Public hospitals are putting surgical navigation out to tender, and I want a cart we can bid with, about 400 a year. It's the operating staff's cart: a cabinet on casters with the computer, a tilting screen, a worktop, a drawer, and a stereo infrared camera that looks at the table. The software measures against a reference on the patient, so it never needs to know where the camera is. Our surgeon's cart hooks onto the back.

The camera head is 3 kg, with its sensors 488 mm apart. It has to hang at least 1 m beyond the cart's back edge and, closer in, rise to 2.1 m. One person should place it with no more than 50 N at the grip, and it must stay where it's left. A 100 N shove at the end of its travel mustn't break anything. Parked, the cart fits a bay 800 mm square and rolls through a 900 x 2,030 mm doorway. Keep it under 130 kg. IEC 60601-1 applies: it must stand on a 10° slope parked and 5° in use, even with door and drawer open. I'd also like it to take a 150 N push at 1.5 m. Supply is 230 V, isolated, 600 VA, and it must run five minutes unplugged. The computer measures 380 x 230 x 150 mm; the screen is 15.4 inch on a VESA 100 mount. Worktop and drawer take 5 kg each. Everything gets wiped with disinfectant every day.

Tenders score service, so a hospital technician must be able to change the computer or the camera with hand tools. This is a premium product: function comes first, but don't waste money. We're a sheet-metal and machining firm with two fitters on assembly. Moulds and patterns are made outside, so each has to earn its place at this volume.

## Design

**What the camera asks of the cart**

The camera sets the structure. A 3 kg head 1 m behind the cart wants to tip it, sag and drift. The software ignores the camera's position, so motors and encoders would add cost and failure modes for nothing. Every axis is moved by hand and held by friction.

**One arm or two**

The column stands 56 mm in front of the back edge, so the camera must reach 1,056 mm from its axis. The head and its mount take 226 mm of that. A single arm would then be 830 mm long, more than the side of the 800 mm bay. Two links fold.

If both links lifted, the first would need its own balance. With the boom level, the moment at the column is 3 kg at 1.2 m, 4 kg at 0.77 m and 3 kg at 0.23 m, about 72 N m. On a 32 mm lever that takes a 2,250 N spring. So the lower link is rigid: 626 mm long, rising at 42°, with an upright swivel at each end. Only the 510 mm upper link lifts.

Level reach from the column is 465 + 50 + 510 + 58 + 52 + 116 = 1,251 mm. That puts the camera's face 1,195 mm behind the cart. The lift pivot stands at 1,879 mm. At 50° up the camera's middle is at 1,879 + 391 + 125 = 2,395 mm.

**Balancing the lift**

A levelling rod 27 mm above the pivots keeps the wrist upright, so the head acts as if it hung at the wrist: 3 x 9.81 x 0.51 = 15 N m. I allow 9 N m more for link and wrist. Friction alone would have to hold those 24 N m, and lifting would then take 48 N m, or 94 N at the wrist. That fails the 50 N limit.

A 745 N gas spring on a 32 mm lever gives 23.8 N m with the link level. At 50° up it gives 15.6 against 15.4 N m, and at 45° down 16.0 against 17.0. Four acetal friction washers under 570 N cover the difference with about 5 N m (friction 0.15). Lifting then takes at most 16 N, near the ends of travel. A crank under the spring's pin trims the lever from 28 to 36 mm.

With the camera off, the spring would throw the link up. A 10 mm bolt drops from the upper link into a catch on the lower one. It holds the link down then, and also locks elbow and lift for transport.

**Holding the other axes**

Each upright axis has a brass shoe pressed on its spindle by four disc springs. In series they push with 780 N, which is enough for the pan. Swivel and elbow would then hold only 3.4 and 2.4 N m, and the stretched boom would swing on a floor more than 2.7° out of level. So their springs are nested in pairs and push with 1,560 N. With a friction of 0.25 the shoes hold the following, against what each degree of floor slope asks:

- Swivel, 35 mm spindle: 6.8 N m against 1.3.
- Elbow, 25 mm: 4.9 against 0.6.
- Pan, 16 mm: 1.6 against less than 0.1.

Camera and screen each tilt on two bought 3 N m torque inserts. These 6 N m face about 2.1 N m at the camera and, with the plate that carries it, 2.4 at the screen. Tilting the camera against its weight takes 8.1 N m / 0.213 m = 38 N at mid-grip.

The swivel's bushes sit 150 mm apart, so 72 N m loads each with 480 N. The shoe's push brings the upper one to 1.8 kN, or 1.7 MPa. The elbow's are only 24 mm apart and see 34 N m and half the shoe's push each: 2.2 kN, or 7.3 MPa, still modest for a PTFE-lined bush.

Pins in arc grooves stop every boom axis and protect the cable. With a shove at the grip's end, the worst loaded is the 4 mm pan pin: 100 N x 313 mm / 12.5 mm = 2.5 kN. That acts 4 mm above the pin's seat and bends it at about 1,600 MPa, which leaves even a hardened dowel little to spare.

**Base, column and rail**

The base needs thick metal for casters, column, docking guides and ballast under a thin top. At 400 a year a sand casting in A356 does this with one pattern; a welded base would need each boss jigged and then milled anyway. The top rail is a second casting and serves as the push handle. Two extruded posts join them.

The column is a 60 mm steel tube bolted to the base. It passes through a 66 mm bore in the rail, where three set screws meet it wherever the casting has put it. A 7 kg steel plate between the rear casters works against the boom when it reaches forward.

**Cabinet**

Folded sheet suits our own shop. The sides are 2 mm steel. Three identical shelves and an aluminium top plate drop onto pins before they are screwed, so one fitter can place them. Computer and backup supply stand in keyholes and come out at the front.

Moulds go to shapes that sheet cannot make: the worktop, drawer front, screen housing, camera shells, end guards and cable wraps. The worktop is the cabinet's roof and drips beyond the rear cover. The large door skin is thermoformed, which needs only one tool face.

**Camera head**

Both sensors sit on milled seats in one extruded aluminium channel, cut in one set-up and doweled. Over 488 mm, aluminium grows 11 µm per degree. The rear shell floats on four silicone grommets and carries the end guards, so knocks reach the channel softened.

**Power and leads**

Mains runs through a fused inlet, a 600 VA isolation transformer and a backup supply. Computer and 12 V supply draw about 440 W. Two 12 V, 9 Ah batteries hold 216 Wh; half of that lasts about 15 minutes.

The camera lead runs inside the boom. Its 9.5 mm plugs pass every bore, the tightest being 10.5 mm. The screen's 14.5 mm plug passes 15.5 mm bushes. The connector panel and rear cover have looped leads, so either can be drawn out while plugged in.

**Assembly and service**

The order is base, ballast, posts and casters; sides, shelves with the transformer and small units on them, and top plate; backup supply, computer and worktop; rear cover, column and rail; screen; door, drawer and side covers. The boom's first link is then lowered into the column and the rest built outward, with the camera last. The camera comes off with four screws and a plug. For the computer, the bin and rear cover come off to reach its plugs, then the bay cover, and it slides out at the front.

**Check against the brief**

- Reach behind the cart, 1 m: met, 1,195 mm, and still about 1,110 mm past the rear casters once they are moved and turned out.
- Height, 2.1 m: met, 2,395 mm.
- Hand force, 50 N: met by calculation for lifting and tilting, at most 38 N at mid-grip. Swinging the boom while it is folded short is missed: with the grip less than 136 mm from the column's axis, the swivel's 6.8 N m alone ask more than 50 N. The lower link must get a second grip for this, about 300 mm from that axis, where they ask 23 N.
- Staying where it's left: by calculation the shoes alone hold the stretched boom on a floor up to about 5.4° out of level. On a 5° slope swivel and elbow need 6.3 and 3.0 N m, and have 6.8 and 4.9. The swivel's margin is under a tenth and rests on a guessed friction, so the slope is to be tested. The paired springs are squeezed by only 0.44 mm in all, so their screws must be reset as the shoes wear.
- 100 N shove at the stops: to be tested, the pan pin first. With the boom stretched forward and the casters braked, though, I estimate that a level pull of 64 N already lifts the rear wheels. The wider stance below must bear 100 N at the grip. With the link raised the grip stands at about 2.27 m, and 227 N m is as much as the 150 N push asks, so that case is to be tested too.
- Bay, 800 mm: met as drawn, 705 mm deep, and about 730 mm wide with the rear casters turned out. The wider stance below puts the front casters about 70 mm further forward, the rear ones about 90 mm further back and all of them about 35 mm further to the side. The stowed elbow hangs out further at the back than the rear ones then reach, so I estimate 775 mm and 730 + 2 x 35 = 800 mm. That leaves the width no play unless the rear casters are turned in; to be checked once it is drawn.
- Doorway: met, 1,920 mm high when stowed and, even with the wider stance, about 800 mm wide at most.
- Mass, 130 kg: estimated at 100 kg, or 120 with the added ballast below; to be weighed.
- Slopes: estimated 15° stowed, 9.5° stretched, 7° with door and loaded drawer open. To be tested.
- 150 N push at 1.5 m: missed. With the casters swung in, the wheels stand 346 mm apart front to back, so 981 N x 0.173 / 1.5 gives at best about 113 N. A longer base alone would cure it but would put casters where staff stand and, turned out, beyond the bay. So 20 kg more ballast must go in, and the casters move out until the wheels' lines lie at least 150 N x 1.5 m / 1,177 N = 191 mm from the centre of gravity on every side, even with the boom stretched that way. The boom shifts that centre by 72 N m / 1,177 N = 61 mm, so opposite lines must stand at least 2 x (191 + 61) = 504 mm apart. Still to be worked out are the base's toes for the casters, of which the front two must pass under a door that hangs only 8 mm above the base's underside, and the room for the ballast.
- Five minutes unplugged: met by calculation. Earthing and isolation are to be tested.
- Computer and screen size: met. VESA 100: met. A hinge on the screen's inner frame would leave the four M4 threads in its back idle, so a folded 3 mm steel plate on those threads joins it to the hinge. A 100 N push at the screen's top, 278 mm above the fold, bends the plate there at 27.8 N m / 180 mm³ = 154 MPa, and at the 24 mm hole for the plug at 24.4 N m / 144 mm³ = 169 MPa; its steel yields at 355.
- Surgeon's cart: the rail has a catch for its hook and the base two guides; the fit is to be tested, with the rear casters in their new places.
- 5 kg loads: the drawer's slides are rated 25 kg a pair; the worktop is to be tested.
- Disinfectant: to be tested. The swivels turn on flat washers and have no shaft seals; if liquid reaches the brake shoes, seals must be added.
- Service with hand tools: met, though the computer needs the bin and two covers off.
- Cost: not costed. Whether each mould earns its place at 400 a year must be worked out with it, before any tool is ordered.

One more weak spot: the transport lock's plunger, with the brake, is good for only just over 100 N at the stowed grip, if the shoe's friction is as guessed; to be tested.

I have yet to draw the wider stance with its ballast, and the lower link's grip, into the model that follows. That holds up its release.

design.py (build123d, millimetres) builds the pieces and their assembly, and ends with product, the parts list, where each made piece names the folder of its shop programs. Its other words: bodies: what moves as one, the first standing still; joins: how the copies of a body hold; joints: a tree, each at 0 in the pose drawn; stops: copies that meet at the end of a range; loops: pins that close a linkage; rolls: how it runs on the floor; cables: drawn only; order: each copy with the way it comes from, and how far; show: about six seconds of the product at work; along: threaded on before the wire is fixed; carries: the load of its use; yearly: how many are made in a year; spec: the ratings, loads, sizes and flows of such a product; drives: what moves each axis; tools: tool points with their payload; tolerances: datums, sizes and fits that matter, by piece. Part 1 of 5:

FILE: design.py
"""Staff cart of a surgical navigation system: cabinet on four casters, tilting display, and a stereo camera on a balanced boom."""

from functools import cache
from math import acos, asin, atan2, cos, degrees, dist, hypot, pi, radians, sin, tan

from build123d import *


# ---------------------------------------------------------------- sizes
# The frame's and cabinet's pieces are drawn about the cart's origin, on the floor.
FRONT, BACK = -250, 74  # faces of the posts and of the chassis
STEEL, ALLOY, WALL = 2, 1.5, 3  # steel sheet, aluminium sheet, plastic shells
INSIDE_R, ROOT_R, SHUT_OFF = WALL / 2, 1, 4  # in mouldings: radii between walls and at the roots of ribs, and the lean where steel shuts on steel
EDGE_BREAK = 0.3  # off cut edges that a hand meets; drawn on brushed sheet, and left to the chamfer mill or the tumbler elsewhere
PITCH = {2.5: 0.45, 3: 0.5, 4: 0.7, 5: 0.8, 6: 1, 8: 1.25, 10: 1.5, 12: 1.75}
CLEAR = {2.5: 2.9, 3: 3.4, 4: 4.5, 5: 5.5, 6: 6.6, 8: 9}
PLAY, TIGHT = 0.04, {15: 0.04, 30: 0.07}  # off a running shaft; onto a pressed one, by its size
BOND = 0.05  # onto a dowel's seat, for retaining compound
CLINCH = {3: (4.2, 6.3, 1.5), 4: (5.4, 7.9, 2), 5: (6.4, 8.7, 2)}  # self-clinching nuts: hole, body, height
PILOT, CAST_STOCK = 3.5, 3  # hole for a 4.2 tapping screw; left on cast faces for milling

BASE_LOW, BASE_TOP, BASE_WALL, BASE_DRAFT = 142, 196, 7, 1.5
BASE_HALF, BASE_RECESS = 292, -223
TAIL_HALF, TAIL_ROOT, BASE_BACK = 180, 250, 302  # the tail that the column stands on
BALLAST, BALLAST_T = (-235, 235, 96, 192), 20  # between the rear casters, against the boom's reach to the front
BALLAST_AT, BALLAST_BOSS = [(x, 150) for x in (-170, -60, 60, 170)], 12
GUIDE_AT, GUIDE_D, GUIDE_H, GUIDE_FLOOR = [(-30, 243), (-150, 228)], 36, 18, 8  # docking guides
CASTER_AT, CASTER_SWIVEL = [(-230, -206), (230, -206), (-268, 200), (268, 200)], 5
WHEEL_D, HUB_D, TRAIL, TRACK, TYRE_W = 120, 100, 30, 48, 16

POST_IN, POST_OUT, POST_BACK, POST_R, POST_TOP = 220, 257, -162, 22, 975
TAPER = 4.5  # the sides close in toward the rear
POST_PORTS, PORT_D, PORT_TIGHT, PORT_REAMED, POST_PAD = [(229, -239), (242, -171)], 4.6, 4.97, 33, 8  # screw ports, reamed tight for a dowel, and the wall for the side screws
POST_MID, POST_L = (BASE_TOP + POST_TOP) / 2, POST_TOP - BASE_TOP
POST_HOLES = [(y, s * z) for y, z in ((-205, 325), (-205, 215), (-185, 215)) for s in (-1, 1)]
RAIL_BACK, RAIL_BAR, RAIL_NOSE, RAIL_DEEP, RAIL_SLOPE, RAIL_DRAFT = 215, 36, 1080, 53, 12.6, 1
RAIL_SLOT = 3  # one foot has a hole for its dowel, the other a slot so much longer
RAIL_GAP, RAIL_HOLES = 2, [(y, POST_TOP + 16) for y in (-214, -192)]  # the cast feet stand clear of the chassis, and shims fill the gap

CHASSIS_FRONT, CHASSIS_TOP, CHASSIS_IN, TOP_T = -223, 1020, POST_IN - STEEL, 4
SHELF_Z, SHELF_FRONT, SHELF_BACK, SHELF_LIP, TOP_BACK = (224, 430, 645), -222, 45, 22, 71
SHELF_WINDOW = (60, 150, -165, -45)  # air rises through it
SHELF_HALF, SHELF_PIN, SHELF_PINS = CHASSIS_IN - 0.3, 5, [(y, -16) for y in (-170, -20)]  # each shelf drops onto four pins before it is screwed
SHOULDER_D, SHOULDER_L, SHOULDER_HEAD, KEYHOLE_L = 5, 2.4, 9, 12  # shoulder screws, under the heavy units and at the door's stay
BAY_HALF, BAY_X, BAY_OVER, LIP_HOLE = 212, (-150, 150), 15, -13  # the cover of the mains bay
LEAD_OUT = 15  # the display's lead rises so far behind the shelves
COVER_X, COVER_BACK, PANEL_BACK = 232, 40, 14
TAPE, TAPE_AT = (0.8, 150, 19), [*((-75, z, 0) for z in (245, 420, 600, 772, 848)), (-45, 960, 90)]  # foam strips under the side panels
FAN_AT, FAN, FAN_T, FAN_HOLES, GUARD_WIRE = [(-143, 775), (143, 775)], 92, 25, 82.5, 1.6
INLET_AT, EARTH_AT, BOOM_LEAD_Z, PORTS_AT = (165, 290), (165, 360), 700, (0, 775)
PORTS, PORTS_CUT, PORTS_HOLES, BOOT_T, BOOT_L = (188, 92), (148, 76), 84, 1.5, 28  # the connector panel, and the boot on the inlet's back
SOCKET_X, SOCKET_ROWS, SOCKET_D, CABLE_HOLE, CABLE_WAY = (-54, -18, 18, 54), (-19, 19), 22, 18, 15.5  # the bushes pass the leads' plugs
WRAP_AT, WRAP_H, WRAP_HOLES = [(-80, 660), (-80, 480)], 30, 12
BIN_X, BIN_BACK, BIN_TOP, BIN_T = (-215, 35), 211, 335, 1

FACE_HALF, FACE_RIM, FACE_BOW = 217, -230, 12  # door, drawer front and apron
DOOR_Z, DRAWER_Z = (150, 827), (832, 973)
DOOR_PIVOT, DOOR_OPEN, DOOR_DRAFT, PIVOT_T, PIVOT_TOP = (-205, -241), 105, 3, 3, DRAWER_Z[0] - 1  # the skin would meet the post at 112
STAY_X, STAY_OUT, STAY_Z, STAY_W = (-75, 0), (17, 32), 598, 16  # the stay's pivots, on the door's rail and on the top shelf's bracket
STAY_HALF, STAY_HOLES = 60, (-45, 0, 45)  # the bracket
STAY_RAIL, STAY_RAIL_T, STAY_RAIL_LEG, STAY_RAIL_HOLES = 195, 4, 24, (-180, -110, -40, 60, 180)  # an angle across the door
SLIDE_Z, SLIDE_L, SLIDE_T, SLIDE_FRONT = 880, 300, 12.7, -229
TRAY_Z, TRAY_BACK, TRAY_HALF = (842, 932), 50, CHASSIS_IN - SLIDE_T
APRON_LOW, DECK_RIM, DECK_TOP, POD_TOP, POD_FRONT, POD_HALF, POD_DRAFT = 978, 1022, 1045, 1084, -20, 196, 6
DISH_AT, DISH_R, FENCE, CORD_HOLE = (-105, POD_FRONT, 1067), 76, (-115, -103, 16), (-81, -56)  # on the pod's left: a dish, a fence in front of it, and a plugged cord hole
DECK_LIP, CORD_HOLE_D = (209, -150, 8), 12  # along each side: x, front end, height
DECK_BACK, SEAL_T, SEAL_H, SEAL_Z = BACK + 8, 3.2, 10, 1029  # the deck is the cabinet's roof: it drips beyond the rear cover, and a foam strip seals each side
PORT_Z, JACK_Z, JACK_X, USB_X, BUTTON_X, LAMP_X = 1061, 1060, (56, 80), 116, 156, 177
HATCH_WINDOW, HATCH, HATCH_T, STANDOFF_L = (38, 184, -18, 36), (32, 190, -32, 50), 2, 40  # under the pod, for its board, button and lamp
PANEL_BOARD_AT, PANEL_BOARD, PANEL_BOARD_HOLES = (88, 8, CHASSIS_TOP - TOP_T + STANDOFF_L), (92, 44), [(-41, 16), (41, 16), (10, -15)]
JACK_Y = 8.3 - PANEL_BOARD[1] / 2
PANEL_PLUGS, HATCH_PORT = [(-14, 15), (15, 15), (27, 15)], (161, 22)  # to the computer, the button and the lamp

# The monitor is drawn about its hinge.
MONITOR_AT, MONITOR_RANGE = (0, 10, 1144), (-5, 30)
MONITOR_FRONT, MONITOR_SPLIT, MONITOR_BACK = -22, -14, 18
MONITOR_SHAPE = [(186, -22, 6), (215, 262, 6), (0, 306, 900)]
SCREEN, SCREEN_Z, LCD = (331, 207), 140, (344, 8, 218)
GASKET_T, GASKET_FITTED, BRACKET_T = 3, 2, 3
NOTCH_HALF, NOTCH_TOP = 36, 17
MONITOR_BOSSES = [(s * x, z) for x, z in ((150, 3), (191, 240)) for s in (-1, 1)]
VESA, MONITOR_CABLE_Z, DISPLAY_PLUG_OUT = 100, 62, 40  # VESA 100 and the lead's plug on the back
VESA_PLATE = (60, 200)  # half its width, and its top
PEDESTAL_W, PEDESTAL_Y, PEDESTAL_TOP, PEDESTAL_GAP = 64, (-30, 14), -18, 1.2
HEAD_SEAM = (3, 1.5)  # round the middle of the monitor's hinge: width, depth
HEAD_W, HEAD_R, EAR_T, EAR_FOOT, EAR_HOLES = 40, 14, 14, 27, (-5, 5)  # both tilt hinges
EAR_X = HEAD_W / 2 + 0.5 + EAR_T / 2
INSERT_D, INSERT_SHAFT, TILT_STOP = 12, 6, 10

# The boom's links are drawn about their first pivot, with x along them.
COLUMN_AT = (123, 246)  # the boom stays 25 clear of the fully tilted monitor
COLUMN_D, COLUMN_WALL, COLUMN_BORE, COLUMN_TOP, COLLAR_D, COLLAR_BORE = 60, 3, 54.5, 1284, 100, 66
CLAMP_L, CLAMP_ANGLES = 16, (-90, 30, 150)  # three set screws meet the column where it stands in the collar
FOOT, FOOT_HOLES, FOOT_T = 106, 80, 8
SWIVEL_Z, HOUSING_D, HOUSING_L, HOUSING_SCREW_Z = 1356, 68, 180, (1215, 1267)
SWIVEL_POSE, SWIVEL_RANGE, SWIVEL_D, SWIVEL_STOP = 9, 160, 35, 26
ELBOW_POSE, ELBOW_RANGE, ELBOW_D, ELBOW_STOP, ELBOW_CLOCK, ELBOW_COLLAR = -160, 165, 25, 20, 45, 32
PAN_POSE, PAN_RANGE, PAN_D, PAN_STOP = -46, 85, 16, 12.5  # at its stops the camera stays 20 clear of the upper link
LIFT_RANGE, LIFT_STOP = (-45, 50), 26
TILT_POSE, TILT_RANGE = 25, (-20, 60)  # downward; at the stop 30 are left between the grip and the wrist
THRUST_T, END_PLAY = 2, 0.3
BUSH = {35: (39, 30), 25: (28, 12), 16: (18, 12), 12: (14, 15)}  # outside, length
CIRCLIP = {35: (33, 1.5, 5.6), 25: (23.9, 1.2, 4.4), 16: (15.2, 1, 3.7)}  # DIN 471 groove, thickness, lugs
SHIM, SHIM_T = {35: 45, 25: 35, 16: 22}, 1  # DIN 988, under the circlips
LOWER_L, LOWER_SLOPE, LOWER_W, LOWER_R, LOWER_WALL, STUB, SPIGOT_D, SPIGOT_L = 626, 42, 66, 20, 4, 26, 30, 40
MITRE = (90 - LOWER_SLOPE) / 2
STUB_BOSS, STUB_BOSS_H = (49, 54, 18), 14  # on each stub's mitre, inside the tube, to lengthen the spindle's seat
CROSS_PIN, CROSS_PIN_Z = (8, 22), 11  # a spring pin through stub and spigot
CATCH_AT, CATCH_W, CATCH_H, CATCH_OUT, CATCH_T, CATCH_EYE, CATCH_EYE_OUT = 314, 26, 40, 28, 3, 11, 18
KNUCKLE_W, KNUCKLE_R, KNUCKLE_BACK, KNUCKLE_LOW, KNUCKLE_TOP, ELBOW_OUT, FORK = 49, 12, 38, -50, 35, 50, 11
ELBOW_SEAT, ELBOW_ROOM = -14, 40  # floor and bore of the room for circlip and cable
UPPER_L, UPPER_W, CHEEK, WEB, UPPER_TOP, UPPER_LOW, BELLY_END, WEB_START = 510, 64, 6, 4, 38, -34, 175, 34
PIVOT_D, PIVOT_HEAD, PIVOT_SINK, FRICTION_T, FRICTION_D = 12, 25, 2.5, 2, 40
UPPER_ROOM = KNUCKLE_W + 2 * FRICTION_T + 0.4  # milled between the cheeks, for knuckle and washers
ROD_UP, ROD_T, ROD_H, ROD_END = 27, 8, 12, 8
SPRING_LEVER, SPRING_LEAD, SPRING_END, SPRING_L, SPRING_STROKE = 32, 10, (217, -5), 245, 80  # the lever's lead evens out the spring's rise
BLOCK_W, BLOCK_L, BLOCK_LOW, BLOCK_FLOOR, TRIM_AT = 32, 44, -32, -15, 282
CRANK_D, CRANK_THROW, CRANK_SEAT, CRANK_KEY = 22, 4, 11.5, (6, 4)  # it carries the spring's pin, and trims the lever from 28 to 36
WRIST_R, WRIST_OUT, POST_D, NOSE_LOW = 33, 58, 32, -19
PAN_SHOULDER, PAN_TOP, PAN_SPIGOT, TILT_OUT, TILT_UP = 80, 110, 26, 52, 125.5
TILT_FRONT, TILT_BACK, TILT_SOCKET, TILT_PORT = 18, 26, 40, 12

# Each upright axis has a brake: a screw loads four disc springs, which press a brass shoe on the spindle
SHOE_D, BRAKE_THREAD, BRAKE_SCREW_L, BRAKE_DISCS, FINE = 11, 16, 8, 4, 1.5
BRAKE_DISC, BRAKE_TAPPED, BRAKE_DRILLED = (14, 7.2, 0.8), 10, 12.5
# Spindle, distance of the outer face from the axis, height of a disc as fitted (1.1 free), discs nested together: a pair pushes twice as hard
BRAKES = {"Swivel": (SWIVEL_D, HOUSING_D / 2, 0.88, 2), "Elbow": (ELBOW_D, KNUCKLE_BACK, 0.88, 2), "Pan": (PAN_D, TILT_BACK, 0.88, 1)}
SWIVEL_BRAKE_Z, ELBOW_BRAKE_Z, PAN_BRAKE_Z = -41, (KNUCKLE_LOW + ELBOW_SEAT) / 2, 92
# Stowed, the upper link lies lowered beside the lower one, and the camera over the cabinet, against its pan stop.
# An index plunger locks the swivel there. A bolt on the upper link drops into the lower link's catch and locks elbow and lift; it also holds the link while the camera is off
STOW_SWIVEL, STOW_LIFT, STOW_PAN, STOW_TILT = 75, -44, -PAN_RANGE, 0
LOCK_D, LOCK_PITCH, LOCK_THREAD, LOCK_PIN, LOCK_HOLE, LOCK_TRAVEL = 20, 1.5, 33, 12, 13, 12  # rated 1800 N from the side: with the brake, just over 100 N on the stowed grip
LOCK_AF, LOCK_HEX, LOCK_KNOB, LOCK_KNOBH = 22, 10, 33, 32
SWIVEL_LOCK_Z, LOCK_FLAT, LOCK_FLAT_TOP = -51, 30, -32  # its lock nut stands on a flat
BOLT_D, BOLT_BORE, BOLT_ENDS, BOLT_KNOB, BOLT_TRAVEL = 10, 10.1, (-41, 45), 36, 55  # along the bolt, from the link's middle
BOLT_GUIDE_T, BOLT_GUIDE_ENDS, BOLT_GUIDE_HOLES = 20, (-38, 43), [(13, -20), (-13, 20)]

# Stop pins, for 100 N at the handle or the monitor's top: diameter, length, depth of the seat, depth of the groove
SWIVEL_PIN, ELBOW_PIN, PAN_PIN, TILT_PIN, LIFT_PIN = (8, 30, 22, 7), (6, 30, 23, 6), (4, 20, 14, 5), (4, 18, EAR_T, 4), (6, 60)
# Stop grooves: radius, pin, first and last angle
SWIVEL_GROOVE = (SWIVEL_STOP, SWIVEL_PIN[0], 180 - SWIVEL_RANGE, 180 + SWIVEL_RANGE)
ELBOW_GROOVE = (ELBOW_STOP, ELBOW_PIN[0], ELBOW_CLOCK - ELBOW_RANGE, ELBOW_CLOCK + ELBOW_RANGE)
LIFT_GROOVE, PAN_GROOVE = (LIFT_STOP, LIFT_PIN[0], *LIFT_RANGE), (PAN_STOP, PAN_PIN[0], -PAN_RANGE, PAN_RANGE)
TILT_GROOVE, MONITOR_GROOVE = (TILT_STOP, TILT_PIN[0], -TILT_RANGE[1], -TILT_RANGE[0]), (TILT_STOP, TILT_PIN[0], 90 - MONITOR_RANGE[1], 90 - MONITOR_RANGE[0])

# The camera is drawn about the middle of its face, with y toward its back. Rows: y, half length, bottom, top at the ends, crown, corner radius.
CAMERA_STEP = [(37, 306, -40, 37, 61, 35), (40, 315, -40.6, 37.6, 61.6, 35)]
CAMERA_FRONT = [(0, 294, -36, 30, 40, 30), (18, 304, -39, 35, 58, 34), *CAMERA_STEP, (50, 316, -41, 38, 62, 35)]
CAMERA_REAR = [CAMERA_FRONT[-1], (86, 303, -27, 28, 44, 24)]
CAMERA_SPLIT, CAMERA_DEEP = CAMERA_REAR[0][0], CAMERA_REAR[1][0]
LAP_DEEP, LAP_WALL, LAP_PLAY = 3, 1.6, 0.15  # the back's tongue in the front's rabbet
BASELINE, WINDOW_Z, WINDOW_D, WINDOW_H, PANE_T, PANE_SINK = 488, -3, 84, 58, 2, 0.8
HOOD_D, HOOD_END, LENS_WINDOW = 24, 8, 21
WINDOW_DOTS, DOT_D, DOT_DEEP = (32, 13), 3, 0.5  # four dimples round each lens
KEYPAD, LASER_Z, LAMPS_X, KEY_Z = (48, 68), 22, (-13, 0, 13), -22
GROMMET, GROMMET_LIP = (8, 11), 1.5  # the back shell floats on four grommets, so far from the bench: hole, flange
BENCH_HALF, BENCH_Y, BENCH_Z, BENCH_T, BENCH_WALL = 274, (28, CAMERA_DEEP - WALL - GROMMET_LIP), (-22, 20), 3, 5
BENCH_OPEN, SENSOR_Y, SENSOR_ROWS = (205, 50), BENCH_Y[0] + BENCH_WALL - 0.5, 10  # the ends are opened, and the sensors' seats milled
MOUNT, MOUNT_HOLES, MOUNT_Y, MOUNT_SINK = (100, 38), (86, 24), (BENCH_Y[1], BENCH_Y[1] + 7.5), 4  # the plate that the camera is screwed to
BENCH_BOSSES, SENSOR_HOLES, RING_BOARD, RING_Y = (-175, -60, 60, 175), 16, (62, 44), 14.4
INDICATOR, INDICATOR_AT, INDICATOR_HOLES = (66, 40), (0, 11, -10), [(-28, 0), (28, 0)]
GUARD_END, GUARD_H, GUARD_Z, GUARD_R = 340, 38, -4, 16
GUARD_HEEL, GUARD_RIM, GUARD_HOLES, BACK_HOLES = 256, 7, [(286, s * 9) for s in (-1, 1)], (-190, -100, 100, 190)
CAMERA_PLUG, PLUG_OUT, RING_PLUG, INDICATOR_PLUG = (62, 28), 32, -26, (15, -3)
ARM_W, ARM_T, HANDLE_AT, HANDLE_D, HANDLE_L, HANDLE_STUD = 34, 10, (-25, -53), 21, 156, 13.5
HANDLE_COLLAR = (29, 24, 9)  # across its top and its bottom, and its height

UP, DOWN = (Align.CENTER, Align.CENTER, Align.MIN), (Align.CENTER, Align.CENTER, Align.MAX)
X, Y, Z = Vector(1, 0, 0), Vector(0, 1, 0), Vector(0, 0, 1)
FLIP, TO_Y = Rot(180, 0, 0), Rot(-90, 0, 0)  # the second turns z onto y
SIDES = (-1, 1)


def side_x(y):
    return POST_OUT - (y - FRONT) * tan(radians(TAPER))


def rail_top(y):
    return RAIL_NOSE + (y - FRONT) * tan(radians(RAIL_SLOPE))


def rail_low(y):
    return rail_top(y) - RAIL_DEEP


# ---------------------------------------------------------------- sketching aids
def path(points, close=False):
    """Lines through points (x, y), with a tangent arc at each (x, y, radius)."""
    spots, corners = [Vector(*p[:2]) for p in points], []
    for k, p in enumerate(points):
        if len(p) < 3 or not p[2]:
            corners.append([spots[k]])
            continue
        a, b = (spots[k - 1] - spots[k]).normalized(), (spots[(k + 1) % len(spots)] - spots[k]).normalized()
        half = acos(a.dot(b)) / 2
        corners.append([spots[k] + a * (p[2] / tan(half)), spots[k] + (a + b).normalized() * (p[2] / sin(half) - p[2]), spots[k] + b * (p[2] / tan(half))])
    edges = []
    for here, there in zip(corners, corners[1:] + corners[:close]):
        if len(here) == 3:
            edges.append(Edge.make_three_point_arc(*here))
        if (there[0] - here[-1]).length > 1e-5:
            edges.append(Edge.make_line(here[-1], there[0]))
    return Wire(edges)


def outline(points, inset=0):
    rim = path(points, close=True)
    face = Face(rim.offset_2d(-inset, Kind.INTERSECTION if inset > 0 else Kind.ARC) if inset else rim)
    return face if face.normal_at().Z > 0 else -face


def both_sides(half):
    """A symmetric outline from its right half."""
    return half + [(-p[0], *p[1:]) for p in reversed(half) if p[0]]


def oblong(x0, x1, y0, y1, r=0):
    return [(x0, y0, r), (x1, y0, r), (x1, y1, r), (x0, y1, r)]


def folded(line, t):
    """The section of sheet t thick along a middle line, bent at an inner radius of t."""
    spots = [Vector(*p) for p in line]
    ways = [(b - a).normalized() for a, b in zip(spots, spots[1:])]
    skins = []
    for side in SIDES:
        skin = []
        for k, p in enumerate(spots):
            a, b = ways[max(k - 1, 0)], ways[min(k, len(ways) - 1)]
            q = p + Z.cross(a + b) * (side * t / 2 / (1 + a.dot(b)))
            skin.append((q.X, q.Y, 0 if k in (0, len(ways)) else t if a.cross(b).Z * side > 0 else 2 * t))
        skins += skin[::side]
    return skins


def across(axis, at):
    """The sketch plane square to an axis. Its coordinates are y, z for X; x, z for Y; x, y for Z."""
    return Plane.YZ.offset(at) if axis == X else Plane.XZ.offset(-at) if axis == Y else Plane.XY.offset(at)


def prism(shape, axis, start, end, mode=Mode.ADD, draft=0):
    """Extrudes an outline or a sketch along an axis; with draft it narrows from start to end."""
    with BuildSketch(across(axis, start)) as flat:
        add(outline(shape) if isinstance(shape, list) else shape)
    way = axis * (1 if end > start else -1)
    if not draft:
        return extrude(flat.sketch, amount=abs(end - start), dir=way, mode=mode)
    solid = Solid.extrude(flat.sketch.face(), way * abs(end - start))
    walls = [f for f in solid.faces() if abs(f.normal_at().dot(way)) < 0.5]
    return add(solid.draft(walls, Plane(axis * start, z_dir=way), draft), mode=mode)


def lathe(profile):
    """Revolves an outline of (radius, z) about z."""
    with BuildSketch(Plane.XZ) as flat:
        add(outline(profile))
    return revolve(flat.sketch, Axis.Z)


def facing(point, way):
    """The seat of a screw or the mouth of a hole; way points out of the work."""
    return Location(Plane(Vector(point), z_dir=way))


def on(frame, places):
    return [frame * p for p in places]


def radial(z, way):
    """A frame on an upright axis, with its z pointing outward and its x up."""
    return Location(Plane((0, 0, z), x_dir=Z, z_dir=way))


def sunk(places, depth):
    return [p * Pos(0, 0, -depth) for p in places]


def beyond(places, depth):
    """The far side of what screws pass through, facing away from their heads."""
    return [p * FLIP for p in sunk(places, depth)]


def polar(radius, angle):
    return radius * cos(radians(angle)), radius * sin(radians(angle))


def bore(places, d, depth):
    with Locations(*places):
        Cylinder(d / 2, depth, align=DOWN, mode=Mode.SUBTRACT)


def tap(places, d, depth):
    """A blind thread, drilled three pitches deeper."""
    bore(places, d, depth)
    bore(places, d - PITCH[d], depth + 3 * PITCH[d])


def brake_hole(seat, depth):
    """The thread for a brake's screw, the room for its springs and the guide for its shoe."""
    bore([seat], BRAKE_THREAD, BRAKE_TAPPED)
    bore([seat], BRAKE_THREAD - FINE, BRAKE_DRILLED)
    bore([seat], SHOE_D, depth)


def boss(places, d, height, draft=1):
    """A drafted boss, d across at its free end."""
    with Locations(*places):
        Cone(d / 2 + height * tan(radians(draft)), d / 2, height, align=DOWN)


def pilot(places, d, depth):
    """A cored hole for a tapping screw, d across at its mouth."""
    with Locations(*places):
        Cone(d / 2 - depth * tan(radians(0.5)), d / 2, depth, align=DOWN, mode=Mode.SUBTRACT)


def creases(part, hollow):
    """The sharp edges of a part: its inside corners if hollow, else its outside ones."""
    sides = {}
    for face in part.faces():
        for edge in face.edges():
            sides.setdefault(edge, []).append(face.normal_at(edge.position_at(0.5)))
    return ShapeList(edge for edge, (a, *b) in sides.items() if b and a.get_angle(b[0]) > 20 and part.is_inside(edge.position_at(0.5) + (a - b[0]).normalized() * 0.05) == hollow)


def roots(part, places, d):
    """The edges where bosses, d across at these seats, meet the wall that they stand on."""
    rings = [wire for face in part.faces() for wire in face.inner_wires() if pi * d < wire.length < 1.3 * pi * d]
    return [edge for seat in places for wire in rings if (wire.center(CenterOf.BOUNDING_BOX) - seat.position).cross(seat.z_axis.direction).length < 0.5 for edge in wire.edges()]


def brushed(blank, t, above=0):
    """Sheet t thick, with both edges of its outline broken above that height."""
    holes = {edge for face in blank.faces() for wire in face.inner_wires() for edge in wire.edges()}
    with BuildPart() as sheet:
        add(blank)
        chamfer([edge for edge in creases(sheet.part, False) if edge not in holes and edge.length > 1.1 * t and edge.center().Z > above], EDGE_BREAK)
    return sheet.part


def stop_groove(radius, pin, start, end):
    """The arc groove in which a stop pin runs from one angle to the other."""
    play = degrees(0.2 / radius)
    with BuildSketch() as groove:
        SlotArc(Edge.make_circle(radius, start_angle=0, end_angle=end - start - 2 * play).rotate(Axis.Z, start + play), pin + 0.4)
    return groove.sketch


def grid(shape, x, y, dx, dy, nx, ny):
    with BuildSketch() as field:
        with Locations((x, y)), GridLocations(dx, dy, nx, ny):
            add(outline(shape))
    return field.sketch


def disc(d, x=0, y=0):
    return Face(Wire.make_circle(d / 2, Plane((x, y, 0))))


def slot(length, width, x=0, y=0):
    return oblong(x - length / 2, x + length / 2, y - width / 2, y + width / 2, min(length, width) / 2)


def mirrored(part, side):
    return part if side > 0 else mirror(part, Plane.YZ)


# ---------------------------------------------------------------- where the screws sit
def pair(x, spots, way):
    """Seats on the left and then the right wall at (y, z); way is 1 for heads that face outward."""
    return [facing((s * x, y, z), X * (s * way)) for s in SIDES for y, z in spots]


def left(places):
    return places[:len(places) // 2]


def right(places):
    return places[len(places) // 2:]


def on_back(spots, y=BACK + STEEL):
    return [facing((x, y, z), Y) for x, z in spots]


def square(x, y, size):
    return [(x + a * size / 2, y + b * size / 2) for a in SIDES for b in SIDES]


BALLAST_Z = BASE_TOP - BASE_WALL - BALLAST_BOSS
BALLAST_SCREWS = [facing((x, y, BALLAST_Z - BALLAST_T), -Z) for x, y in BALLAST_AT]
GUIDE_SEATS = [facing((x, y, BASE_LOW), -Z) for x, y in GUIDE_AT]
CASTER_SEATS = [facing((x, y, BASE_LOW), -Z) for x, y in CASTER_AT]
POST_SCREWS = [facing((s * x, y, BASE_TOP - 24), -Z) for s in SIDES for x, y in POST_PORTS]
POST_DOWELS = [facing((s * x, y, POST_TOP), -Z) for s in SIDES for x, y in POST_PORTS[:1]]
FLOOR_SCREWS = [facing((s * 203, y, BASE_TOP + STEEL), Z) for s in SIDES for y in (-130, 30)]
SIDE_SCREWS = pair(CHASSIS_IN, [(y, POST_MID + z) for y, z in POST_HOLES], -1)
HINGE_SEATS = [p for p in SIDE_SCREWS if p.position.X < 0 and POST_MID < p.position.Z < DOOR_Z[1]]
RAIL_SCREWS = pair(CHASSIS_IN, RAIL_HOLES, -1)
SHELF_HOLES = [(y, -14) for y in (-140, 15)]
SHELF_LIPS = pair(SHELF_HALF, SHELF_HOLES, 1)
SHELF_SCREWS = pair(POST_IN, [(y, z + down) for z in (*SHELF_Z, CHASSIS_TOP) for y, down in SHELF_HOLES], 1)
PIN_SEATS = pair(POST_IN, [(y, z + down) for z in (*SHELF_Z, CHASSIS_TOP) for y, down in SHELF_PINS], 1)
BAY_HOLES = [facing((x, SHELF_FRONT, LIP_HOLE), -Y) for x in BAY_X]
BAY_SEATS = [Pos(0, 0, z) * p for z in SHELF_Z[:2] for p in BAY_HOLES]
SLIDE_HOLES = (85, 165, 250)  # back from the slide's front
SLIDE_SCREWS = pair(POST_IN, [(SLIDE_FRONT + y, SLIDE_Z) for y in SLIDE_HOLES], 1)
TRAY_HOLES = (35, 265)
TRAY_SCREWS = pair(TRAY_HALF - ALLOY, [(SLIDE_FRONT + y, SLIDE_Z) for y in TRAY_HOLES], -1)
FRONT_SCREWS = on_back([(s * 150, z) for s in SIDES for z in (860, 918)], FACE_RIM + ALLOY)
COVER_SCREWS = pair(POST_IN + ALLOY, [(57, z) for z in (280, 640, 980)], 1)
REAR_SCREWS = on_back([(s * 205, z) for s in SIDES for z in (250, 490, 730, 970)])
FAN_SCREWS = on_back([p for x, z in FAN_AT for p in square(x, z, FAN_HOLES)])
INLET_SCREWS = on_back([(INLET_AT[0] + s * 20, INLET_AT[1]) for s in SIDES], BACK + STEEL + 3)
PORT_SCREWS = on_back([(PORTS_AT[0] + s * PORTS_HOLES, PORTS_AT[1] + z) for s in SIDES for z in SOCKET_ROWS], BACK + 2 * STEEL)
SOCKETS = on_back([(PORTS_AT[0] + x, PORTS_AT[1] + z) for z in SOCKET_ROWS for x in SOCKET_X], BACK + 2 * STEEL)
BOOM_SOCKET = on_back([(COLUMN_AT[0], BOOM_LEAD_Z)])[0]
WRAP_SCREWS = on_back([(x + s * WRAP_HOLES, z) for x, z in WRAP_AT for s in SIDES], BACK + STEEL + WALL)
BIN_SCREWS = [facing((x, y, BASE_TOP + BIN_T), Z) for x in (BIN_X[0] + 16, BIN_X[1] - 16) for y in (100, 140)]
FOOT_SCREWS = [facing((x, y, BASE_TOP + FOOT_T), Z) for x, y in square(*COLUMN_AT, FOOT_HOLES)]
CLAMP_SCREWS = [Pos(*COLUMN_AT, 0) * radial(rail_top(COLUMN_AT[1]) - RAIL_DEEP / 2, X.rotate(Axis.Z, a)) * Pos(0, 0, COLUMN_D / 2 + CLAMP_L) for a in CLAMP_ANGLES]
DOCK_CATCH = Location((-60, RAIL_BACK + 4, POST_TOP), (RAIL_DRAFT - 90, 0, 0)) * Pos(0, POST_TOP - rail_top(RAIL_BACK) + RAIL_DEEP / 2, 0)
CATCH_HOLES = [Pos(0, s * 6, CATCH_T) for s in SIDES]
PLATE_SCREWS = [facing((x, -214, BASE_LOW - PIVOT_T), -Z) for x in (-196, -168)]
DOOR_BLOCK_Z = (DOOR_Z[0] + WALL + 1.5, DOOR_Z[1] - WALL - 1.5)
DOOR_BLOCKS = [Location((*DOOR_PIVOT, DOOR_BLOCK_Z[0] + 15)), Location((*DOOR_PIVOT, DOOR_BLOCK_Z[1] - 15))]
BLOCK_HOLES = [facing((x, FACE_RIM - DOOR_PIVOT[1], 0), Y) for x in (13, 29)]
DOOR_SCREWS = [b * p for b in DOOR_BLOCKS for p in BLOCK_HOLES]
LATCH_AT, LATCH_FLANGE, LATCH_AXIS, LATCH_GAP = Pos(120, FACE_RIM + 3.5, 0), 2.5, 8, 3.5  # on the top shelf
LATCH_HOLES = [Pos(s * 14.5, 24, 0) for s in SIDES]
LATCH, LATCH_SEATS = Pos(0, 0, SHELF_Z[2]) * LATCH_AT, [LATCH_AT * p for p in LATCH_HOLES]
STAY_ENDS = [Pos(x, y + out, STAY_Z) for x, y, out in zip(STAY_X, (FACE_RIM, SHELF_FRONT - PIVOT_T), STAY_OUT)]
STAY_UP, STAY_RAIL_TOP = SHELF_Z[2] + LIP_HOLE - STAY_Z, STAY_Z - SHOULDER_L
STAY_TAPS = [facing((x, -STAY_OUT[1], STAY_UP), -Y) for x in STAY_HOLES]
STAY_RAIL_TAPS = [facing((x, FACE_RIM, STAY_RAIL_TOP - STAY_RAIL_LEG + 8), -Y) for x in STAY_RAIL_HOLES]
STAY_PIVOTS = [STAY_ENDS[0] * Pos(0, 0, -SHOULDER_L), STAY_ENDS[1] * FLIP]
STAY_RAIL_SCREWS, STAY_SCREWS = sunk(STAY_RAIL_TAPS, -ALLOY), beyond(on(STAY_ENDS[1], STAY_TAPS), PIVOT_T + STEEL)
SHELF_EARTHS, DOOR_EARTH = [Pos(182, 28, 0), Pos(-130, -207, 0)], facing((-170, FACE_RIM, 760), Y)
PROTECTIVE_EARTH = Pos(200, 28, 0)  # on the bottom shelf
EARTH_SEATS = [*(Pos(0, 0, z) * p for z, p in zip(SHELF_Z[::2], SHELF_EARTHS)), DOOR_EARTH]
DECK_SCREWS = [facing((s * x, y, CHASSIS_TOP - TOP_T), -Z) for s in SIDES for x, y in ((180, -190), (150, -60))]
STANDOFFS = [Pos(PANEL_BOARD_AT[0] + x, PANEL_BOARD_AT[1] + y, CHASSIS_TOP - TOP_T) for x, y in PANEL_BOARD_HOLES]
HATCH_SCREWS = [facing((x, y, CHASSIS_TOP - TOP_T - HATCH_T), -Z) for x in (55, 170) for y in (-25, 43)]
POD_WAY = Vector(0, -cos(radians(POD_DRAFT)), sin(radians(POD_DRAFT)))
BUTTON_AT, LAMP_AT = [facing((x, POD_FRONT + (PORT_Z - DECK_TOP + 5) * tan(radians(POD_DRAFT)), PORT_Z), POD_WAY) for x in (BUTTON_X, LAMP_X)]

# Units on the shelves: shelf, middle, size, tapped feet
UNITS = {
    "Backup supply": (0, (105, -107), (180, 230, 155), [(a * 70, b) for a in SIDES for b in (-80, 100)]),
    "Computer": (1, (0, -107), (380, 230, 150), [(a * 175, b) for a in SIDES for b in (-80, 100)]),
    "Tracker unit": (2, (-125, -97), (140, 200, 70), [(-62, 40), (62, -40)]),
    "Power supply": (2, (5, -125), (97, 159, 30), [(-38.5, -58.5), (38.5, 58.5)]),
    "Field unit": (2, (130, -72), (125, 150, 80), [(-45, 50), (45, -50)]),
    "Fuse box": (2, (-12, -12), (60, 30, 35), [(-22, 0), (22, 0)]),
}
DRAWN_OUT = ("Backup supply", "Computer")  # they stand in keyholes, and come out at the front once the bay's cover is off
TRANSFORMER_AT, TRANSFORMER_D, TRANSFORMER_H = (-110, -60), 175, 78
PAD_D, PAD_T, CLAMP_DISC, CLAMP_DISC_T = 140, 2, 110, 2  # it lies between two rubber pads, under a steel disc, on unbroken sheet
TRANSFORMER = Pos(*TRANSFORMER_AT, SHELF_Z[0] + PAD_T)
# A terminal strip joins the secondary and the protective earth to the backup supply's cord, which a clip holds
TERMINAL_AT, TERMINAL, TERMINAL_PITCH, TERMINAL_AXIS, TERMINAL_SEAT = Location((-100, -190, 0), (0, 0, -90)), (23, 16.5, 13), 8, 3.4, 6.4
CLIP_AT, CLIP_D, CLIP_T, CLIP_HOLE = Location((-52, -190, 0), (0, 0, -90)), 6, 1.2, Pos(11, 0, 0)
TERMINAL_HOLES = [Pos(s * TERMINAL_PITCH / 2, 0, 0) for s in SIDES]
POWER_SHELF = Pos(0, 0, SHELF_Z[0])
# Angled mains plugs: unit, x, height over its shelf, the way that the cord leaves
MAINS_PLUGS = [("Backup supply", 50, 31, -X), ("Backup supply", 110, 91, Z), ("Backup supply", 36, 91, Z), ("Computer", 110, 80, -Z), ("Power supply", 36, 15, Z)]
PLUG_NOSE, PLUG_DEEP, PLUG_CORD = (15, 22), 16, (30, 0, 22)


def unit_feet(name):
    shelf, (x, y), _, holes = UNITS[name]
    return [facing((x + a, y + b, SHELF_Z[shelf]), -Z) for a, b in holes]


def plug(name, x, up):
    """A socket on the back of a unit."""
    shelf, (_, y), (_, deep, _), _ = UNITS[name]
    return x, y + deep / 2, SHELF_Z[shelf] + up


UNIT_STUDS = [p for name in DRAWN_OUT for p in unit_feet(name)]
UNIT_SCREWS = sunk([p for name in UNITS if name not in DRAWN_OUT for p in unit_feet(name)], -STEEL)
PLUG_SEATS = [Location(Plane(plug(*at), x_dir=way, z_dir=Y)) for *at, way in MAINS_PLUGS]

MONITOR = Location(MONITOR_AT)
PEDESTAL_HOLES = [(a * 12, b * 8) for a in SIDES for b in SIDES]
PEDESTAL_BOLTS = [facing((x, MONITOR_AT[1] + y, CHASSIS_TOP - TOP_T), -Z) for x, y in PEDESTAL_HOLES]
DECK_PORTS = [facing((0, MONITOR_AT[1], CHASSIS_TOP - TOP_T), -Z), Pos(*HATCH_PORT, CHASSIS_TOP - TOP_T)]
BRACKET_Y = MONITOR_BACK - WALL
MONITOR_EAR_SCREWS = [facing((s * EAR_X, y, EAR_FOOT + BRACKET_T), Z) for s in SIDES for y in EAR_HOLES]
LCD_Y, LCD_HOLES = MONITOR_FRONT + WALL + GASKET_FITTED + LCD[1] / 2, (-70, 60)
LCD_SEAT = LCD[0] / 2 + 1  # with a rubber washer
LCD_SCREWS = pair(LCD_SEAT + BRACKET_T, [(LCD_Y, SCREEN_Z + z) for z in LCD_HOLES], 1)
VESA_SCREWS = on_back(square(0, SCREEN_Z, VESA), MONITOR_BACK)
CONTROLLER_HOLES, CONTROLLER_T = [(-35, -25), (35, 25)], 5.5
CONTROLLER_SCREWS = [facing((x, BRACKET_Y - BRACKET_T - CONTROLLER_T, SCREEN_Z + z), -Y) for x, z in CONTROLLER_HOLES]
BEZEL_SCREWS, MONITOR_SOCKET = on_back(MONITOR_BOSSES, -2), on_back([(0, MONITOR_CABLE_Z)], MONITOR_BACK)[0]

COLUMN = Location((*COLUMN_AT, 0), (0, 0, 90))
HOUSING = COLUMN * Pos(0, 0, SWIVEL_Z - THRUST_T)
HOUSING_SCREWS = [Rot(0, 0, a) * facing((COLUMN_D / 2, 0, z), X) for a in (-45, 45) for z in HOUSING_SCREW_Z]  # they draw the spigot against one side
LOWER = COLUMN * Location((0, 0, SWIVEL_Z), (0, 0, SWIVEL_POSE))
LOWER_TUBE = LOWER * Location((0, 0, STUB), (0, 90 - LOWER_SLOPE, 0))
LOWER_END = LOWER * Pos(LOWER_L * cos(radians(LOWER_SLOPE)), 0, LOWER_L * sin(radians(LOWER_SLOPE)) + 2 * STUB)
STUBS = [LOWER, LOWER_END * Rot(0, 180, 0)]
STOW_CATCH = Location(Plane((0, LOWER_W / 2, CATCH_AT), x_dir=X, z_dir=Y)) * Rot(0, 0, LOWER_SLOPE - 90)
EYE_BACK, EYE_SIDE, BOLT_SIDE = (LOWER_L - CATCH_AT) * cos(radians(LOWER_SLOPE)), LOWER_W / 2 + CATCH_EYE_OUT, (UPPER_W + BOLT_GUIDE_T) / 2
BOLT_LEAD = asin(BOLT_SIDE / hypot(EYE_BACK, EYE_SIDE))
STOW_ELBOW = 180 - degrees(atan2(EYE_SIDE, EYE_BACK) + BOLT_LEAD)
BOLT_AT = Location(((BOLT_SIDE / tan(BOLT_LEAD) - ELBOW_OUT) / cos(radians(STOW_LIFT)), BOLT_SIDE, 0), (0, STOW_LIFT, 0))  # upright over the catch's eye when stowed
BOLT_SCREWS, BOLT_KNOB_SEAT = on_back(BOLT_GUIDE_HOLES, BOLT_GUIDE_T / 2), on_back([(0, BOLT_KNOB)], BOLT_GUIDE_T / 2)[0]
ELBOW = LOWER_END * Location((0, 0, THRUST_T - KNUCKLE_LOW), (0, 0, ELBOW_POSE))
UPPER = ELBOW * Pos(ELBOW_OUT, 0, 0)
WRIST = UPPER * Pos(UPPER_L, 0, 0)
PAN_BASE = WRIST * Pos(WRIST_OUT, 0, 0)
PAN = PAN_BASE * Rot(0, 0, PAN_POSE)
TILT = PAN * Location((TILT_OUT, 0, TILT_UP), (0, TILT_POSE, 0))
CAMERA = TILT * Rot(0, 0, 90) * Pos(0, -MOUNT_Y[1] - EAR_FOOT, 0)
SPRING_PIN = polar(SPRING_LEVER, SPRING_LEAD - 90)
CRANK_AT = (SPRING_PIN[0] - CRANK_THROW, SPRING_PIN[1])
CRANK_RAISED = tuple(Vector(CRANK_AT).rotate(Axis.Z, -LIFT_RANGE[1]))[:2]  # where it lies in the raised upper link
SPRING_FITTED = dist(SPRING_END, SPRING_PIN)
SPRING = UPPER * Location((SPRING_END[0], 0, SPRING_END[1]), (0, 180 - degrees(atan2(SPRING_END[1] - SPRING_PIN[1], SPRING_END[0] - SPRING_PIN[0])), 0))
BLOCK_PIN = -8  # the spring's pin, from the block's middle
BLOCKS = [Pos(SPRING_END[0] - BLOCK_PIN, 0, 0), Location((TRIM_AT, 0, 0), (0, 0, 180))]
BLOCK_SCREWS = [Pos(a * 13, b * 10.75, UPPER_TOP) for a in SIDES for b in SIDES]
TRIM_HOLE = facing((-BLOCK_L / 2, 7, -24), -X)
UNDER_SCREWS = [facing((s * 14, -7, BLOCK_LOW - ALLOY), -Z) for s in SIDES]
COVER_LINE = [(58, BLOCK_LOW - ALLOY / 2 - 14), (BELLY_END, BLOCK_LOW - ALLOY / 2), (UPPER_L - 44, BLOCK_LOW - ALLOY / 2)]
COVER_PINS, COVER_PIN, COVER_LIP = [(68, -41.7), (UPPER_L - 54, -28.9)], (6, 60), 10  # they back both ends of the link's cover
SWIVEL_BRAKE, ELBOW_BRAKE, PAN_BRAKE = radial(SWIVEL_BRAKE_Z, -Y), radial(ELBOW_BRAKE_Z, -X), radial(PAN_BRAKE_Z, -X)
SWIVEL_LOCK, LOCK_SEAT = (radial(SWIVEL_LOCK_Z, Y) * Pos(0, 0, r) for r in (SWIVEL_D / 2 + 1 + LOCK_THREAD, LOCK_FLAT))
WRIST_CAP_SCREWS = [facing((38, s * 10, UPPER_LOW + 3), -Z) for s in SIDES]
CAMERA_EAR_SCREWS = [facing((s * EAR_X, MOUNT_Y[0] + MOUNT_SINK, z), -Y) for s in SIDES for z in EAR_HOLES]
ARM_SCREWS = [facing((s * 9, MOUNT_Y[0] + MOUNT_SINK, -4), -Y) for s in SIDES]
MOUNT_SCREWS = on_back([(a * MOUNT_HOLES[0] / 2, b * MOUNT_HOLES[1] / 2) for a in SIDES for b in SIDES], MOUNT_Y[1])
CAMERA_SOCKET = on_back([CAMERA_PLUG], CAMERA_DEEP)[0]
FACE_SCREWS = on_back([(x, 0) for x in BENCH_BOSSES], BENCH_Y[0] + BENCH_WALL)
RING_SCREWS = [facing((s * BASELINE / 2 + a * SENSOR_HOLES, RING_Y, WINDOW_Z), -Y) for s in SIDES for a in SIDES]
SENSOR_SCREWS, SENSOR_PINS = ([facing((s * BASELINE / 2 + a * SENSOR_HOLES, BENCH_Y[0], WINDOW_Z + a * b * SENSOR_ROWS), -Y) for s in SIDES for a in SIDES] for b in SIDES)
GUARD_SEATS = on_back([(s * x, GUARD_Z + z) for s in SIDES for x, z in GUARD_HOLES], CAMERA_DEEP + WALL)
BACK_SCREWS = on_back([(x, GUARD_Z) for x in BACK_HOLES], CAMERA_DEEP)
INDICATOR_SCREWS = on_back([(x, INDICATOR_AT[2] + z) for x, z in INDICATOR_HOLES], INDICATOR_AT[1] + 1.6)
PROCESSOR_AT, PROCESSOR_HOLES = (118, 55, BENCH_Z[0] + BENCH_T), (-35, 35)
PROCESSOR_SCREWS = [facing((PROCESSOR_AT[0] + x, PROCESSOR_AT[1], BENCH_Z[0]), -Z) for x in PROCESSOR_HOLES]
HANDLE_SEAT = Location((0, *HANDLE_AT), (-TILT_POSE, 0, 0))


# ---------------------------------------------------------------- frame
BASE_PLAN = both_sides([(POST_IN, BASE_RECESS, 4), (POST_IN, FRONT, 3), (POST_OUT, FRONT, POST_R), (244, 30, 120), (BASE_HALF, 130, 60), (BASE_HALF, 216, 10),
                        (TAIL_HALF + 8, TAIL_ROOT, 20), (TAIL_HALF, BASE_BACK, 16)])
BASE_ROOM = both_sides([(152, -215, 6), (152, -202, 6), (209, -202, 8), (209, -156, 8), (243, -156, 8), (236, 31, 126), (284, 131, 54), (284, 166, 8), (246, 166, 10),
                        (246, 222, 8), (TAIL_HALF + 1, TAIL_ROOT - 6, 24), (TAIL_HALF - 11, BASE_BACK - 9, 8)])
BASE_THREADS = [(sunk(FLOOR_SCREWS, STEEL), 6), (sunk(BIN_SCREWS, BIN_T), 5), (sunk(FOOT_SCREWS, FOOT_T), 8)]

def base_casting():
    """A shell with ribs, feet and bosses under it, and stock on its top and bottom."""
    ceiling, low = BASE_TOP - BASE_WALL, BASE_LOW - CAST_STOCK
    with BuildPart() as ribs:
        boss(sunk(BALLAST_SCREWS, BALLAST_T), 18, BALLAST_BOSS + 1, 4)
        boss([facing((*tuple(p.position)[:2], ceiling - 16), -Z) for p in FOOT_SCREWS], 20, 17, 4)
        boss(sunk(GUIDE_SEATS, -CAST_STOCK), 26, ceiling - low + 1, 2)
        for y in (-60, 118):
            prism(oblong(-BASE_HALF, BASE_HALF, y - 4, y + 4), Z, ceiling + 1, BALLAST_Z + 2, draft=5)
        prism(oblong(-350, 350, -350, 350), Z, ceiling, BASE_TOP)
        fillet([edge for wire in ribs.faces().filter_by(Plane.XY).sort_by(SortBy.AREA)[-2].inner_wires() for edge in wire.edges()], 3)
    with BuildPart() as room:
        prism(BASE_ROOM, Z, low, ceiling, draft=2)
        fillet(room.faces().sort_by(Axis.Z)[-1].edges(), 3)
        add(ribs.part, mode=Mode.SUBTRACT)
    with BuildPart() as casting:
        prism(BASE_PLAN, Z, BASE_TOP + CAST_STOCK, low, draft=BASE_DRAFT)
        add(room.part, mode=Mode.SUBTRACT)
    return casting.part


def make_base():
    with BuildPart() as base:
        add(base_casting())
        prism(outline(BASE_PLAN, -1), Z, BASE_LOW, BASE_TOP, Mode.INTERSECT)
        tap(CASTER_SEATS, 12, 24)
        tap(GUIDE_SEATS, 8, 18)
        tap(sunk(PLATE_SCREWS, PIVOT_T), 5, 12)
        bore(sunk(POST_SCREWS, -30), 11, 30)
        bore(POST_SCREWS, CLEAR[6], 24)
        tap(sunk(BALLAST_SCREWS, BALLAST_T), 6, 12)
        for places, d in BASE_THREADS:
            bore(places, d, 23)
    return base.part


BALLAST_PLAN = oblong(*BALLAST, 10)


def make_ballast():
    with BuildPart() as plate:
        prism(BALLAST_PLAN, Z, BALLAST_Z - BALLAST_T, BALLAST_Z)
        bore(BALLAST_SCREWS, 8, BALLAST_T)
    return plate.part


GUIDE_PROFILE = [(4.5, 0), (GUIDE_D / 2, 0), (GUIDE_D / 2, GUIDE_H - 6), (GUIDE_D / 2 - 4, GUIDE_H), (8.5, GUIDE_H), (8.5, GUIDE_FLOOR), (4.5, GUIDE_FLOOR)]


def make_docking_guide():
    with BuildPart() as guide:
        lathe(GUIDE_PROFILE)
    return guide.part


POST_SECTION = [(POST_IN, FRONT, 3), (POST_OUT, FRONT, POST_R), (side_x(POST_BACK), POST_BACK, 3),
                (COVER_X + 0.5, POST_BACK, 0.5), (COVER_X + 0.5, POST_BACK - 6, 0.5), (COVER_X - 2, POST_BACK - 6, 0.5), (COVER_X - 2, POST_BACK, 0.5), (POST_IN, POST_BACK, 2)]
POST_VOID = [(222.5, -233, 2), (235, -233, 4), (235, -247.5, 2), (253, -241, 16), (248.5, -177, 2), (236, -177, 3), (236, -170.5, 2), (222.5, -170.5, 2),
             (222.5, -178, 2), (POST_IN + POST_PAD, -179, 2), (POST_IN + POST_PAD, -211, 2), (222.5, -212, 2)]
POST_ENDS = [facing((x, y, s * POST_L / 2), Z * s) for x, y in POST_PORTS for s in SIDES]
POST_TAPS = [facing((POST_IN, y, z), -X) for y, z in POST_HOLES]


def make_post():
    """Turned end for end it is the left post. The groove takes the side cover's edge."""
    with BuildPart() as post:
        prism(POST_SECTION, Z, -POST_L / 2, POST_L / 2)
        prism(POST_VOID, Z, -POST_L / 2, POST_L / 2, Mode.SUBTRACT)
        bore([Pos(x, y, POST_L / 2) for x, y in POST_PORTS], PORT_D, POST_L)
        bore(POST_ENDS, PORT_TIGHT, PORT_REAMED)
        bore(POST_ENDS, 6, 20)
        bore(POST_TAPS, 5, POST_PAD)
    return post.part


def rail_underside(low=POST_TOP):
    knee = POST_BACK + 3.5
    return [(POST_BACK, low), (knee, rail_low(knee), 22), (320, rail_low(320))]


def rail_body(low=POST_TOP):
    foot = [(POST_IN + RAIL_GAP, POST_BACK), (POST_IN + RAIL_GAP, CHASSIS_FRONT - 3), (POST_IN, CHASSIS_FRONT - 8), (POST_IN, FRONT - 10)]
    plan = both_sides([(183, RAIL_BACK - RAIL_BAR - 4, 50), *foot, (side_x(FRONT - 10), FRONT - 10), (side_x(RAIL_BACK + 4), RAIL_BACK + 4)])
    (x, y), r = COLUMN_AT, COLLAR_D / 2
    lean = (RAIL_NOSE - low) * tan(radians(RAIL_DRAFT))
    side = [(FRONT, low), *rail_underside(low), (320, rail_top(320)), (FRONT + lean, rail_top(FRONT + lean), 55)]
    with BuildPart() as collar:
        prism([(x - r, RAIL_BACK - 10), (x + r, RAIL_BACK - 10), (x + r, y + r, 42), (x - r, y + r, 42)], Z, low, 1220, draft=RAIL_DRAFT)  # its flat back lies in the jaws
    with BuildPart() as body:
        prism(plan, Z, low, 1220, draft=RAIL_DRAFT)
        add(collar.part)
        fillet([e for e in body.edges() if e.length > 200 and abs(e.center().X - x) < r + 1 and abs(e.center().Y - RAIL_BACK) < 5], 5)
        prism(side, X, -300, 300, Mode.INTERSECT)
        for s in SIDES:
            flank = max(body.faces(), key=lambda f: f.area * (f.normal_at().X * s > 0.99 and f.center().X * s > 0))
            fillet([e for e in flank.edges() if e.center().Y < RAIL_BACK - 5 and (e.center().Z > rail_top(e.center().Y) - 35 or e.center().Y < FRONT + 5)], POST_R)
    return body.part


def rail_room():
    """Channels in the underside, on both sides of the column's collar."""
    def rim(side, reach, wall, depth):
        front, back, inner = -140 + wall, RAIL_BACK + 1 - wall, RAIL_BACK - RAIL_BAR - 1 + wall
        plan = [(POST_IN + wall, front), (side_x(front) - 2 - wall, front), (side_x(back) - 3 - wall, back), (reach + wall, back), (reach + wall, inner), (171 + wall, inner), (189 + wall, 160)]
        return Wire.make_polygon([(side * x, y, rail_top(y) - depth) for x, y in plan])

    rooms = [Solid.make_loft([rim(side, reach, 5.5, RAIL_DEEP + 1), rim(side, reach, 7, 12)], ruled=True)
             for side, reach in ((-1, COLLAR_D / 2 - COLUMN_AT[0] - 14), (1, COLUMN_AT[0] + COLLAR_D / 2 - 14))]
    return [room.fillet(3, [e for e in room.edges() if e.center().Z > rail_low(e.center().Y)]) for room in rooms]


DOWEL_SLOT = slot(5 + BOND + RAIL_SLOT, 5 + BOND, *POST_PORTS[0])


def make_top_rail():
    with BuildPart() as rail:
        add(rail_body())
        add(rail_room(), mode=Mode.SUBTRACT)
        bore([Pos(*COLUMN_AT, 1220)], COLLAR_BORE, 120)
        bore(POST_DOWELS[:1], 5 + BOND, 12)
        prism(DOWEL_SLOT, Z, POST_TOP, POST_TOP + 12, Mode.SUBTRACT)
        tap(sunk(RAIL_SCREWS, STEEL + RAIL_GAP), 5, 12)
        bore(sunk(CLAMP_SCREWS, -6), 8, CLAMP_L + 6)
        bore(sunk(CLAMP_SCREWS[:1], -32), CLEAR[8], 30)
        bore([DOCK_CATCH * p for p in CATCH_HOLES], 4, 14)
    return rail.part


def make_rail_shim():
    """Drawn at its mean thickness: the fitter takes 1, 1.5, 2 or 3, to suit the casting."""
    with BuildPart() as shim:
        prism(oblong(CHASSIS_FRONT, POST_BACK - 4, POST_TOP, POST_TOP + 24, 2), X, -RAIL_GAP / 2, RAIL_GAP / 2)
        bore([facing((RAIL_GAP / 2, y, z), X) for y, z in RAIL_HOLES], CLEAR[6], RAIL_GAP)
    return shim.part


def chassis_side(side):
    mid, flange = POST_IN - STEEL / 2, 192
    with BuildPart() as sheet:
        prism(oblong(CHASSIS_FRONT, BACK - 2 * STEEL, BASE_TOP + 2 * STEEL, CHASSIS_TOP), X, CHASSIS_IN, POST_IN)
        prism(folded([(mid, 240), (mid, BASE_TOP + STEEL / 2), (flange, BASE_TOP + STEEL / 2)], STEEL), Y, CHASSIS_FRONT, BACK - 2 * STEEL)
        prism(folded([(mid, 0), (mid, BACK - STEEL / 2), (flange, BACK - STEEL / 2)], STEEL), Z, BASE_TOP + 2 * STEEL, CHASSIS_TOP)
        for low, high in zip((*SHELF_Z, SLIDE_Z + 10), (*SHELF_Z[1:], SLIDE_Z, CHASSIS_TOP)):
            prism(oblong(-155, 35, low + 16, high - SHELF_LIP - 14, 15), X, CHASSIS_IN, POST_IN, Mode.SUBTRACT)
        bore(right(SIDE_SCREWS) + right(RAIL_SCREWS) + right(SHELF_SCREWS), CLEAR[5] + 0.5, STEEL)
        bore(right(SLIDE_SCREWS), CLEAR[4], STEEL)
        bore(right(PIN_SEATS), SHELF_PIN, STEEL)
        bore(right(FLOOR_SCREWS), CLEAR[6] + 0.4, STEEL)
        bore(right(COVER_SCREWS) + right(REAR_SCREWS), CLINCH[4][0], 2 * STEEL)
    return mirrored(sheet.part, side)


def make_left_chassis_side():
    return chassis_side(-1)


def make_right_chassis_side():
    return chassis_side(1)


def tray(x, y, z, lip, t):
    """A pan of sheet over x and y with its outer face at z and sides that reach to lip."""
    (x0, x1), (y0, y1), mid = x, y, z + (t / 2 if lip > z else -t / 2)
    prism(folded([(x0 + t / 2, lip), (x0 + t / 2, mid), (x1 - t / 2, mid), (x1 - t / 2, lip)], t), Y, y0 + 2 * t, y1 - 2 * t)
    prism(folded([(y0 + t / 2, lip), (y0 + t / 2, mid), (y1 - t / 2, mid), (y1 - t / 2, lip)], t), X, x0 + 2 * t, x1 - 2 * t)


def shelf_pan(back, z, t):
    """A tray with notches in its side lips, by which it hangs on the chassis's pins."""
    tray((-SHELF_HALF, SHELF_HALF), (SHELF_FRONT, back), z, z - SHELF_LIP, t)
    for y, down in SHELF_PINS:
        top, low, r = z + down + SHELF_PIN / 2, z - SHELF_LIP, SHELF_PIN / 2 + 0.25
        prism([(y - r - 2, low), (y + r + 2, low), (y + r, low + 3), (y + r, top, r), (y - r, top, r), (y - r, low + 3)], X, -POST_IN, POST_IN, Mode.SUBTRACT)


SHELF_NUTS = {5: SHELF_LIPS, 4: [*SHELF_EARTHS, *BAY_HOLES, CLIP_AT * CLIP_HOLE], 3: LATCH_SEATS}
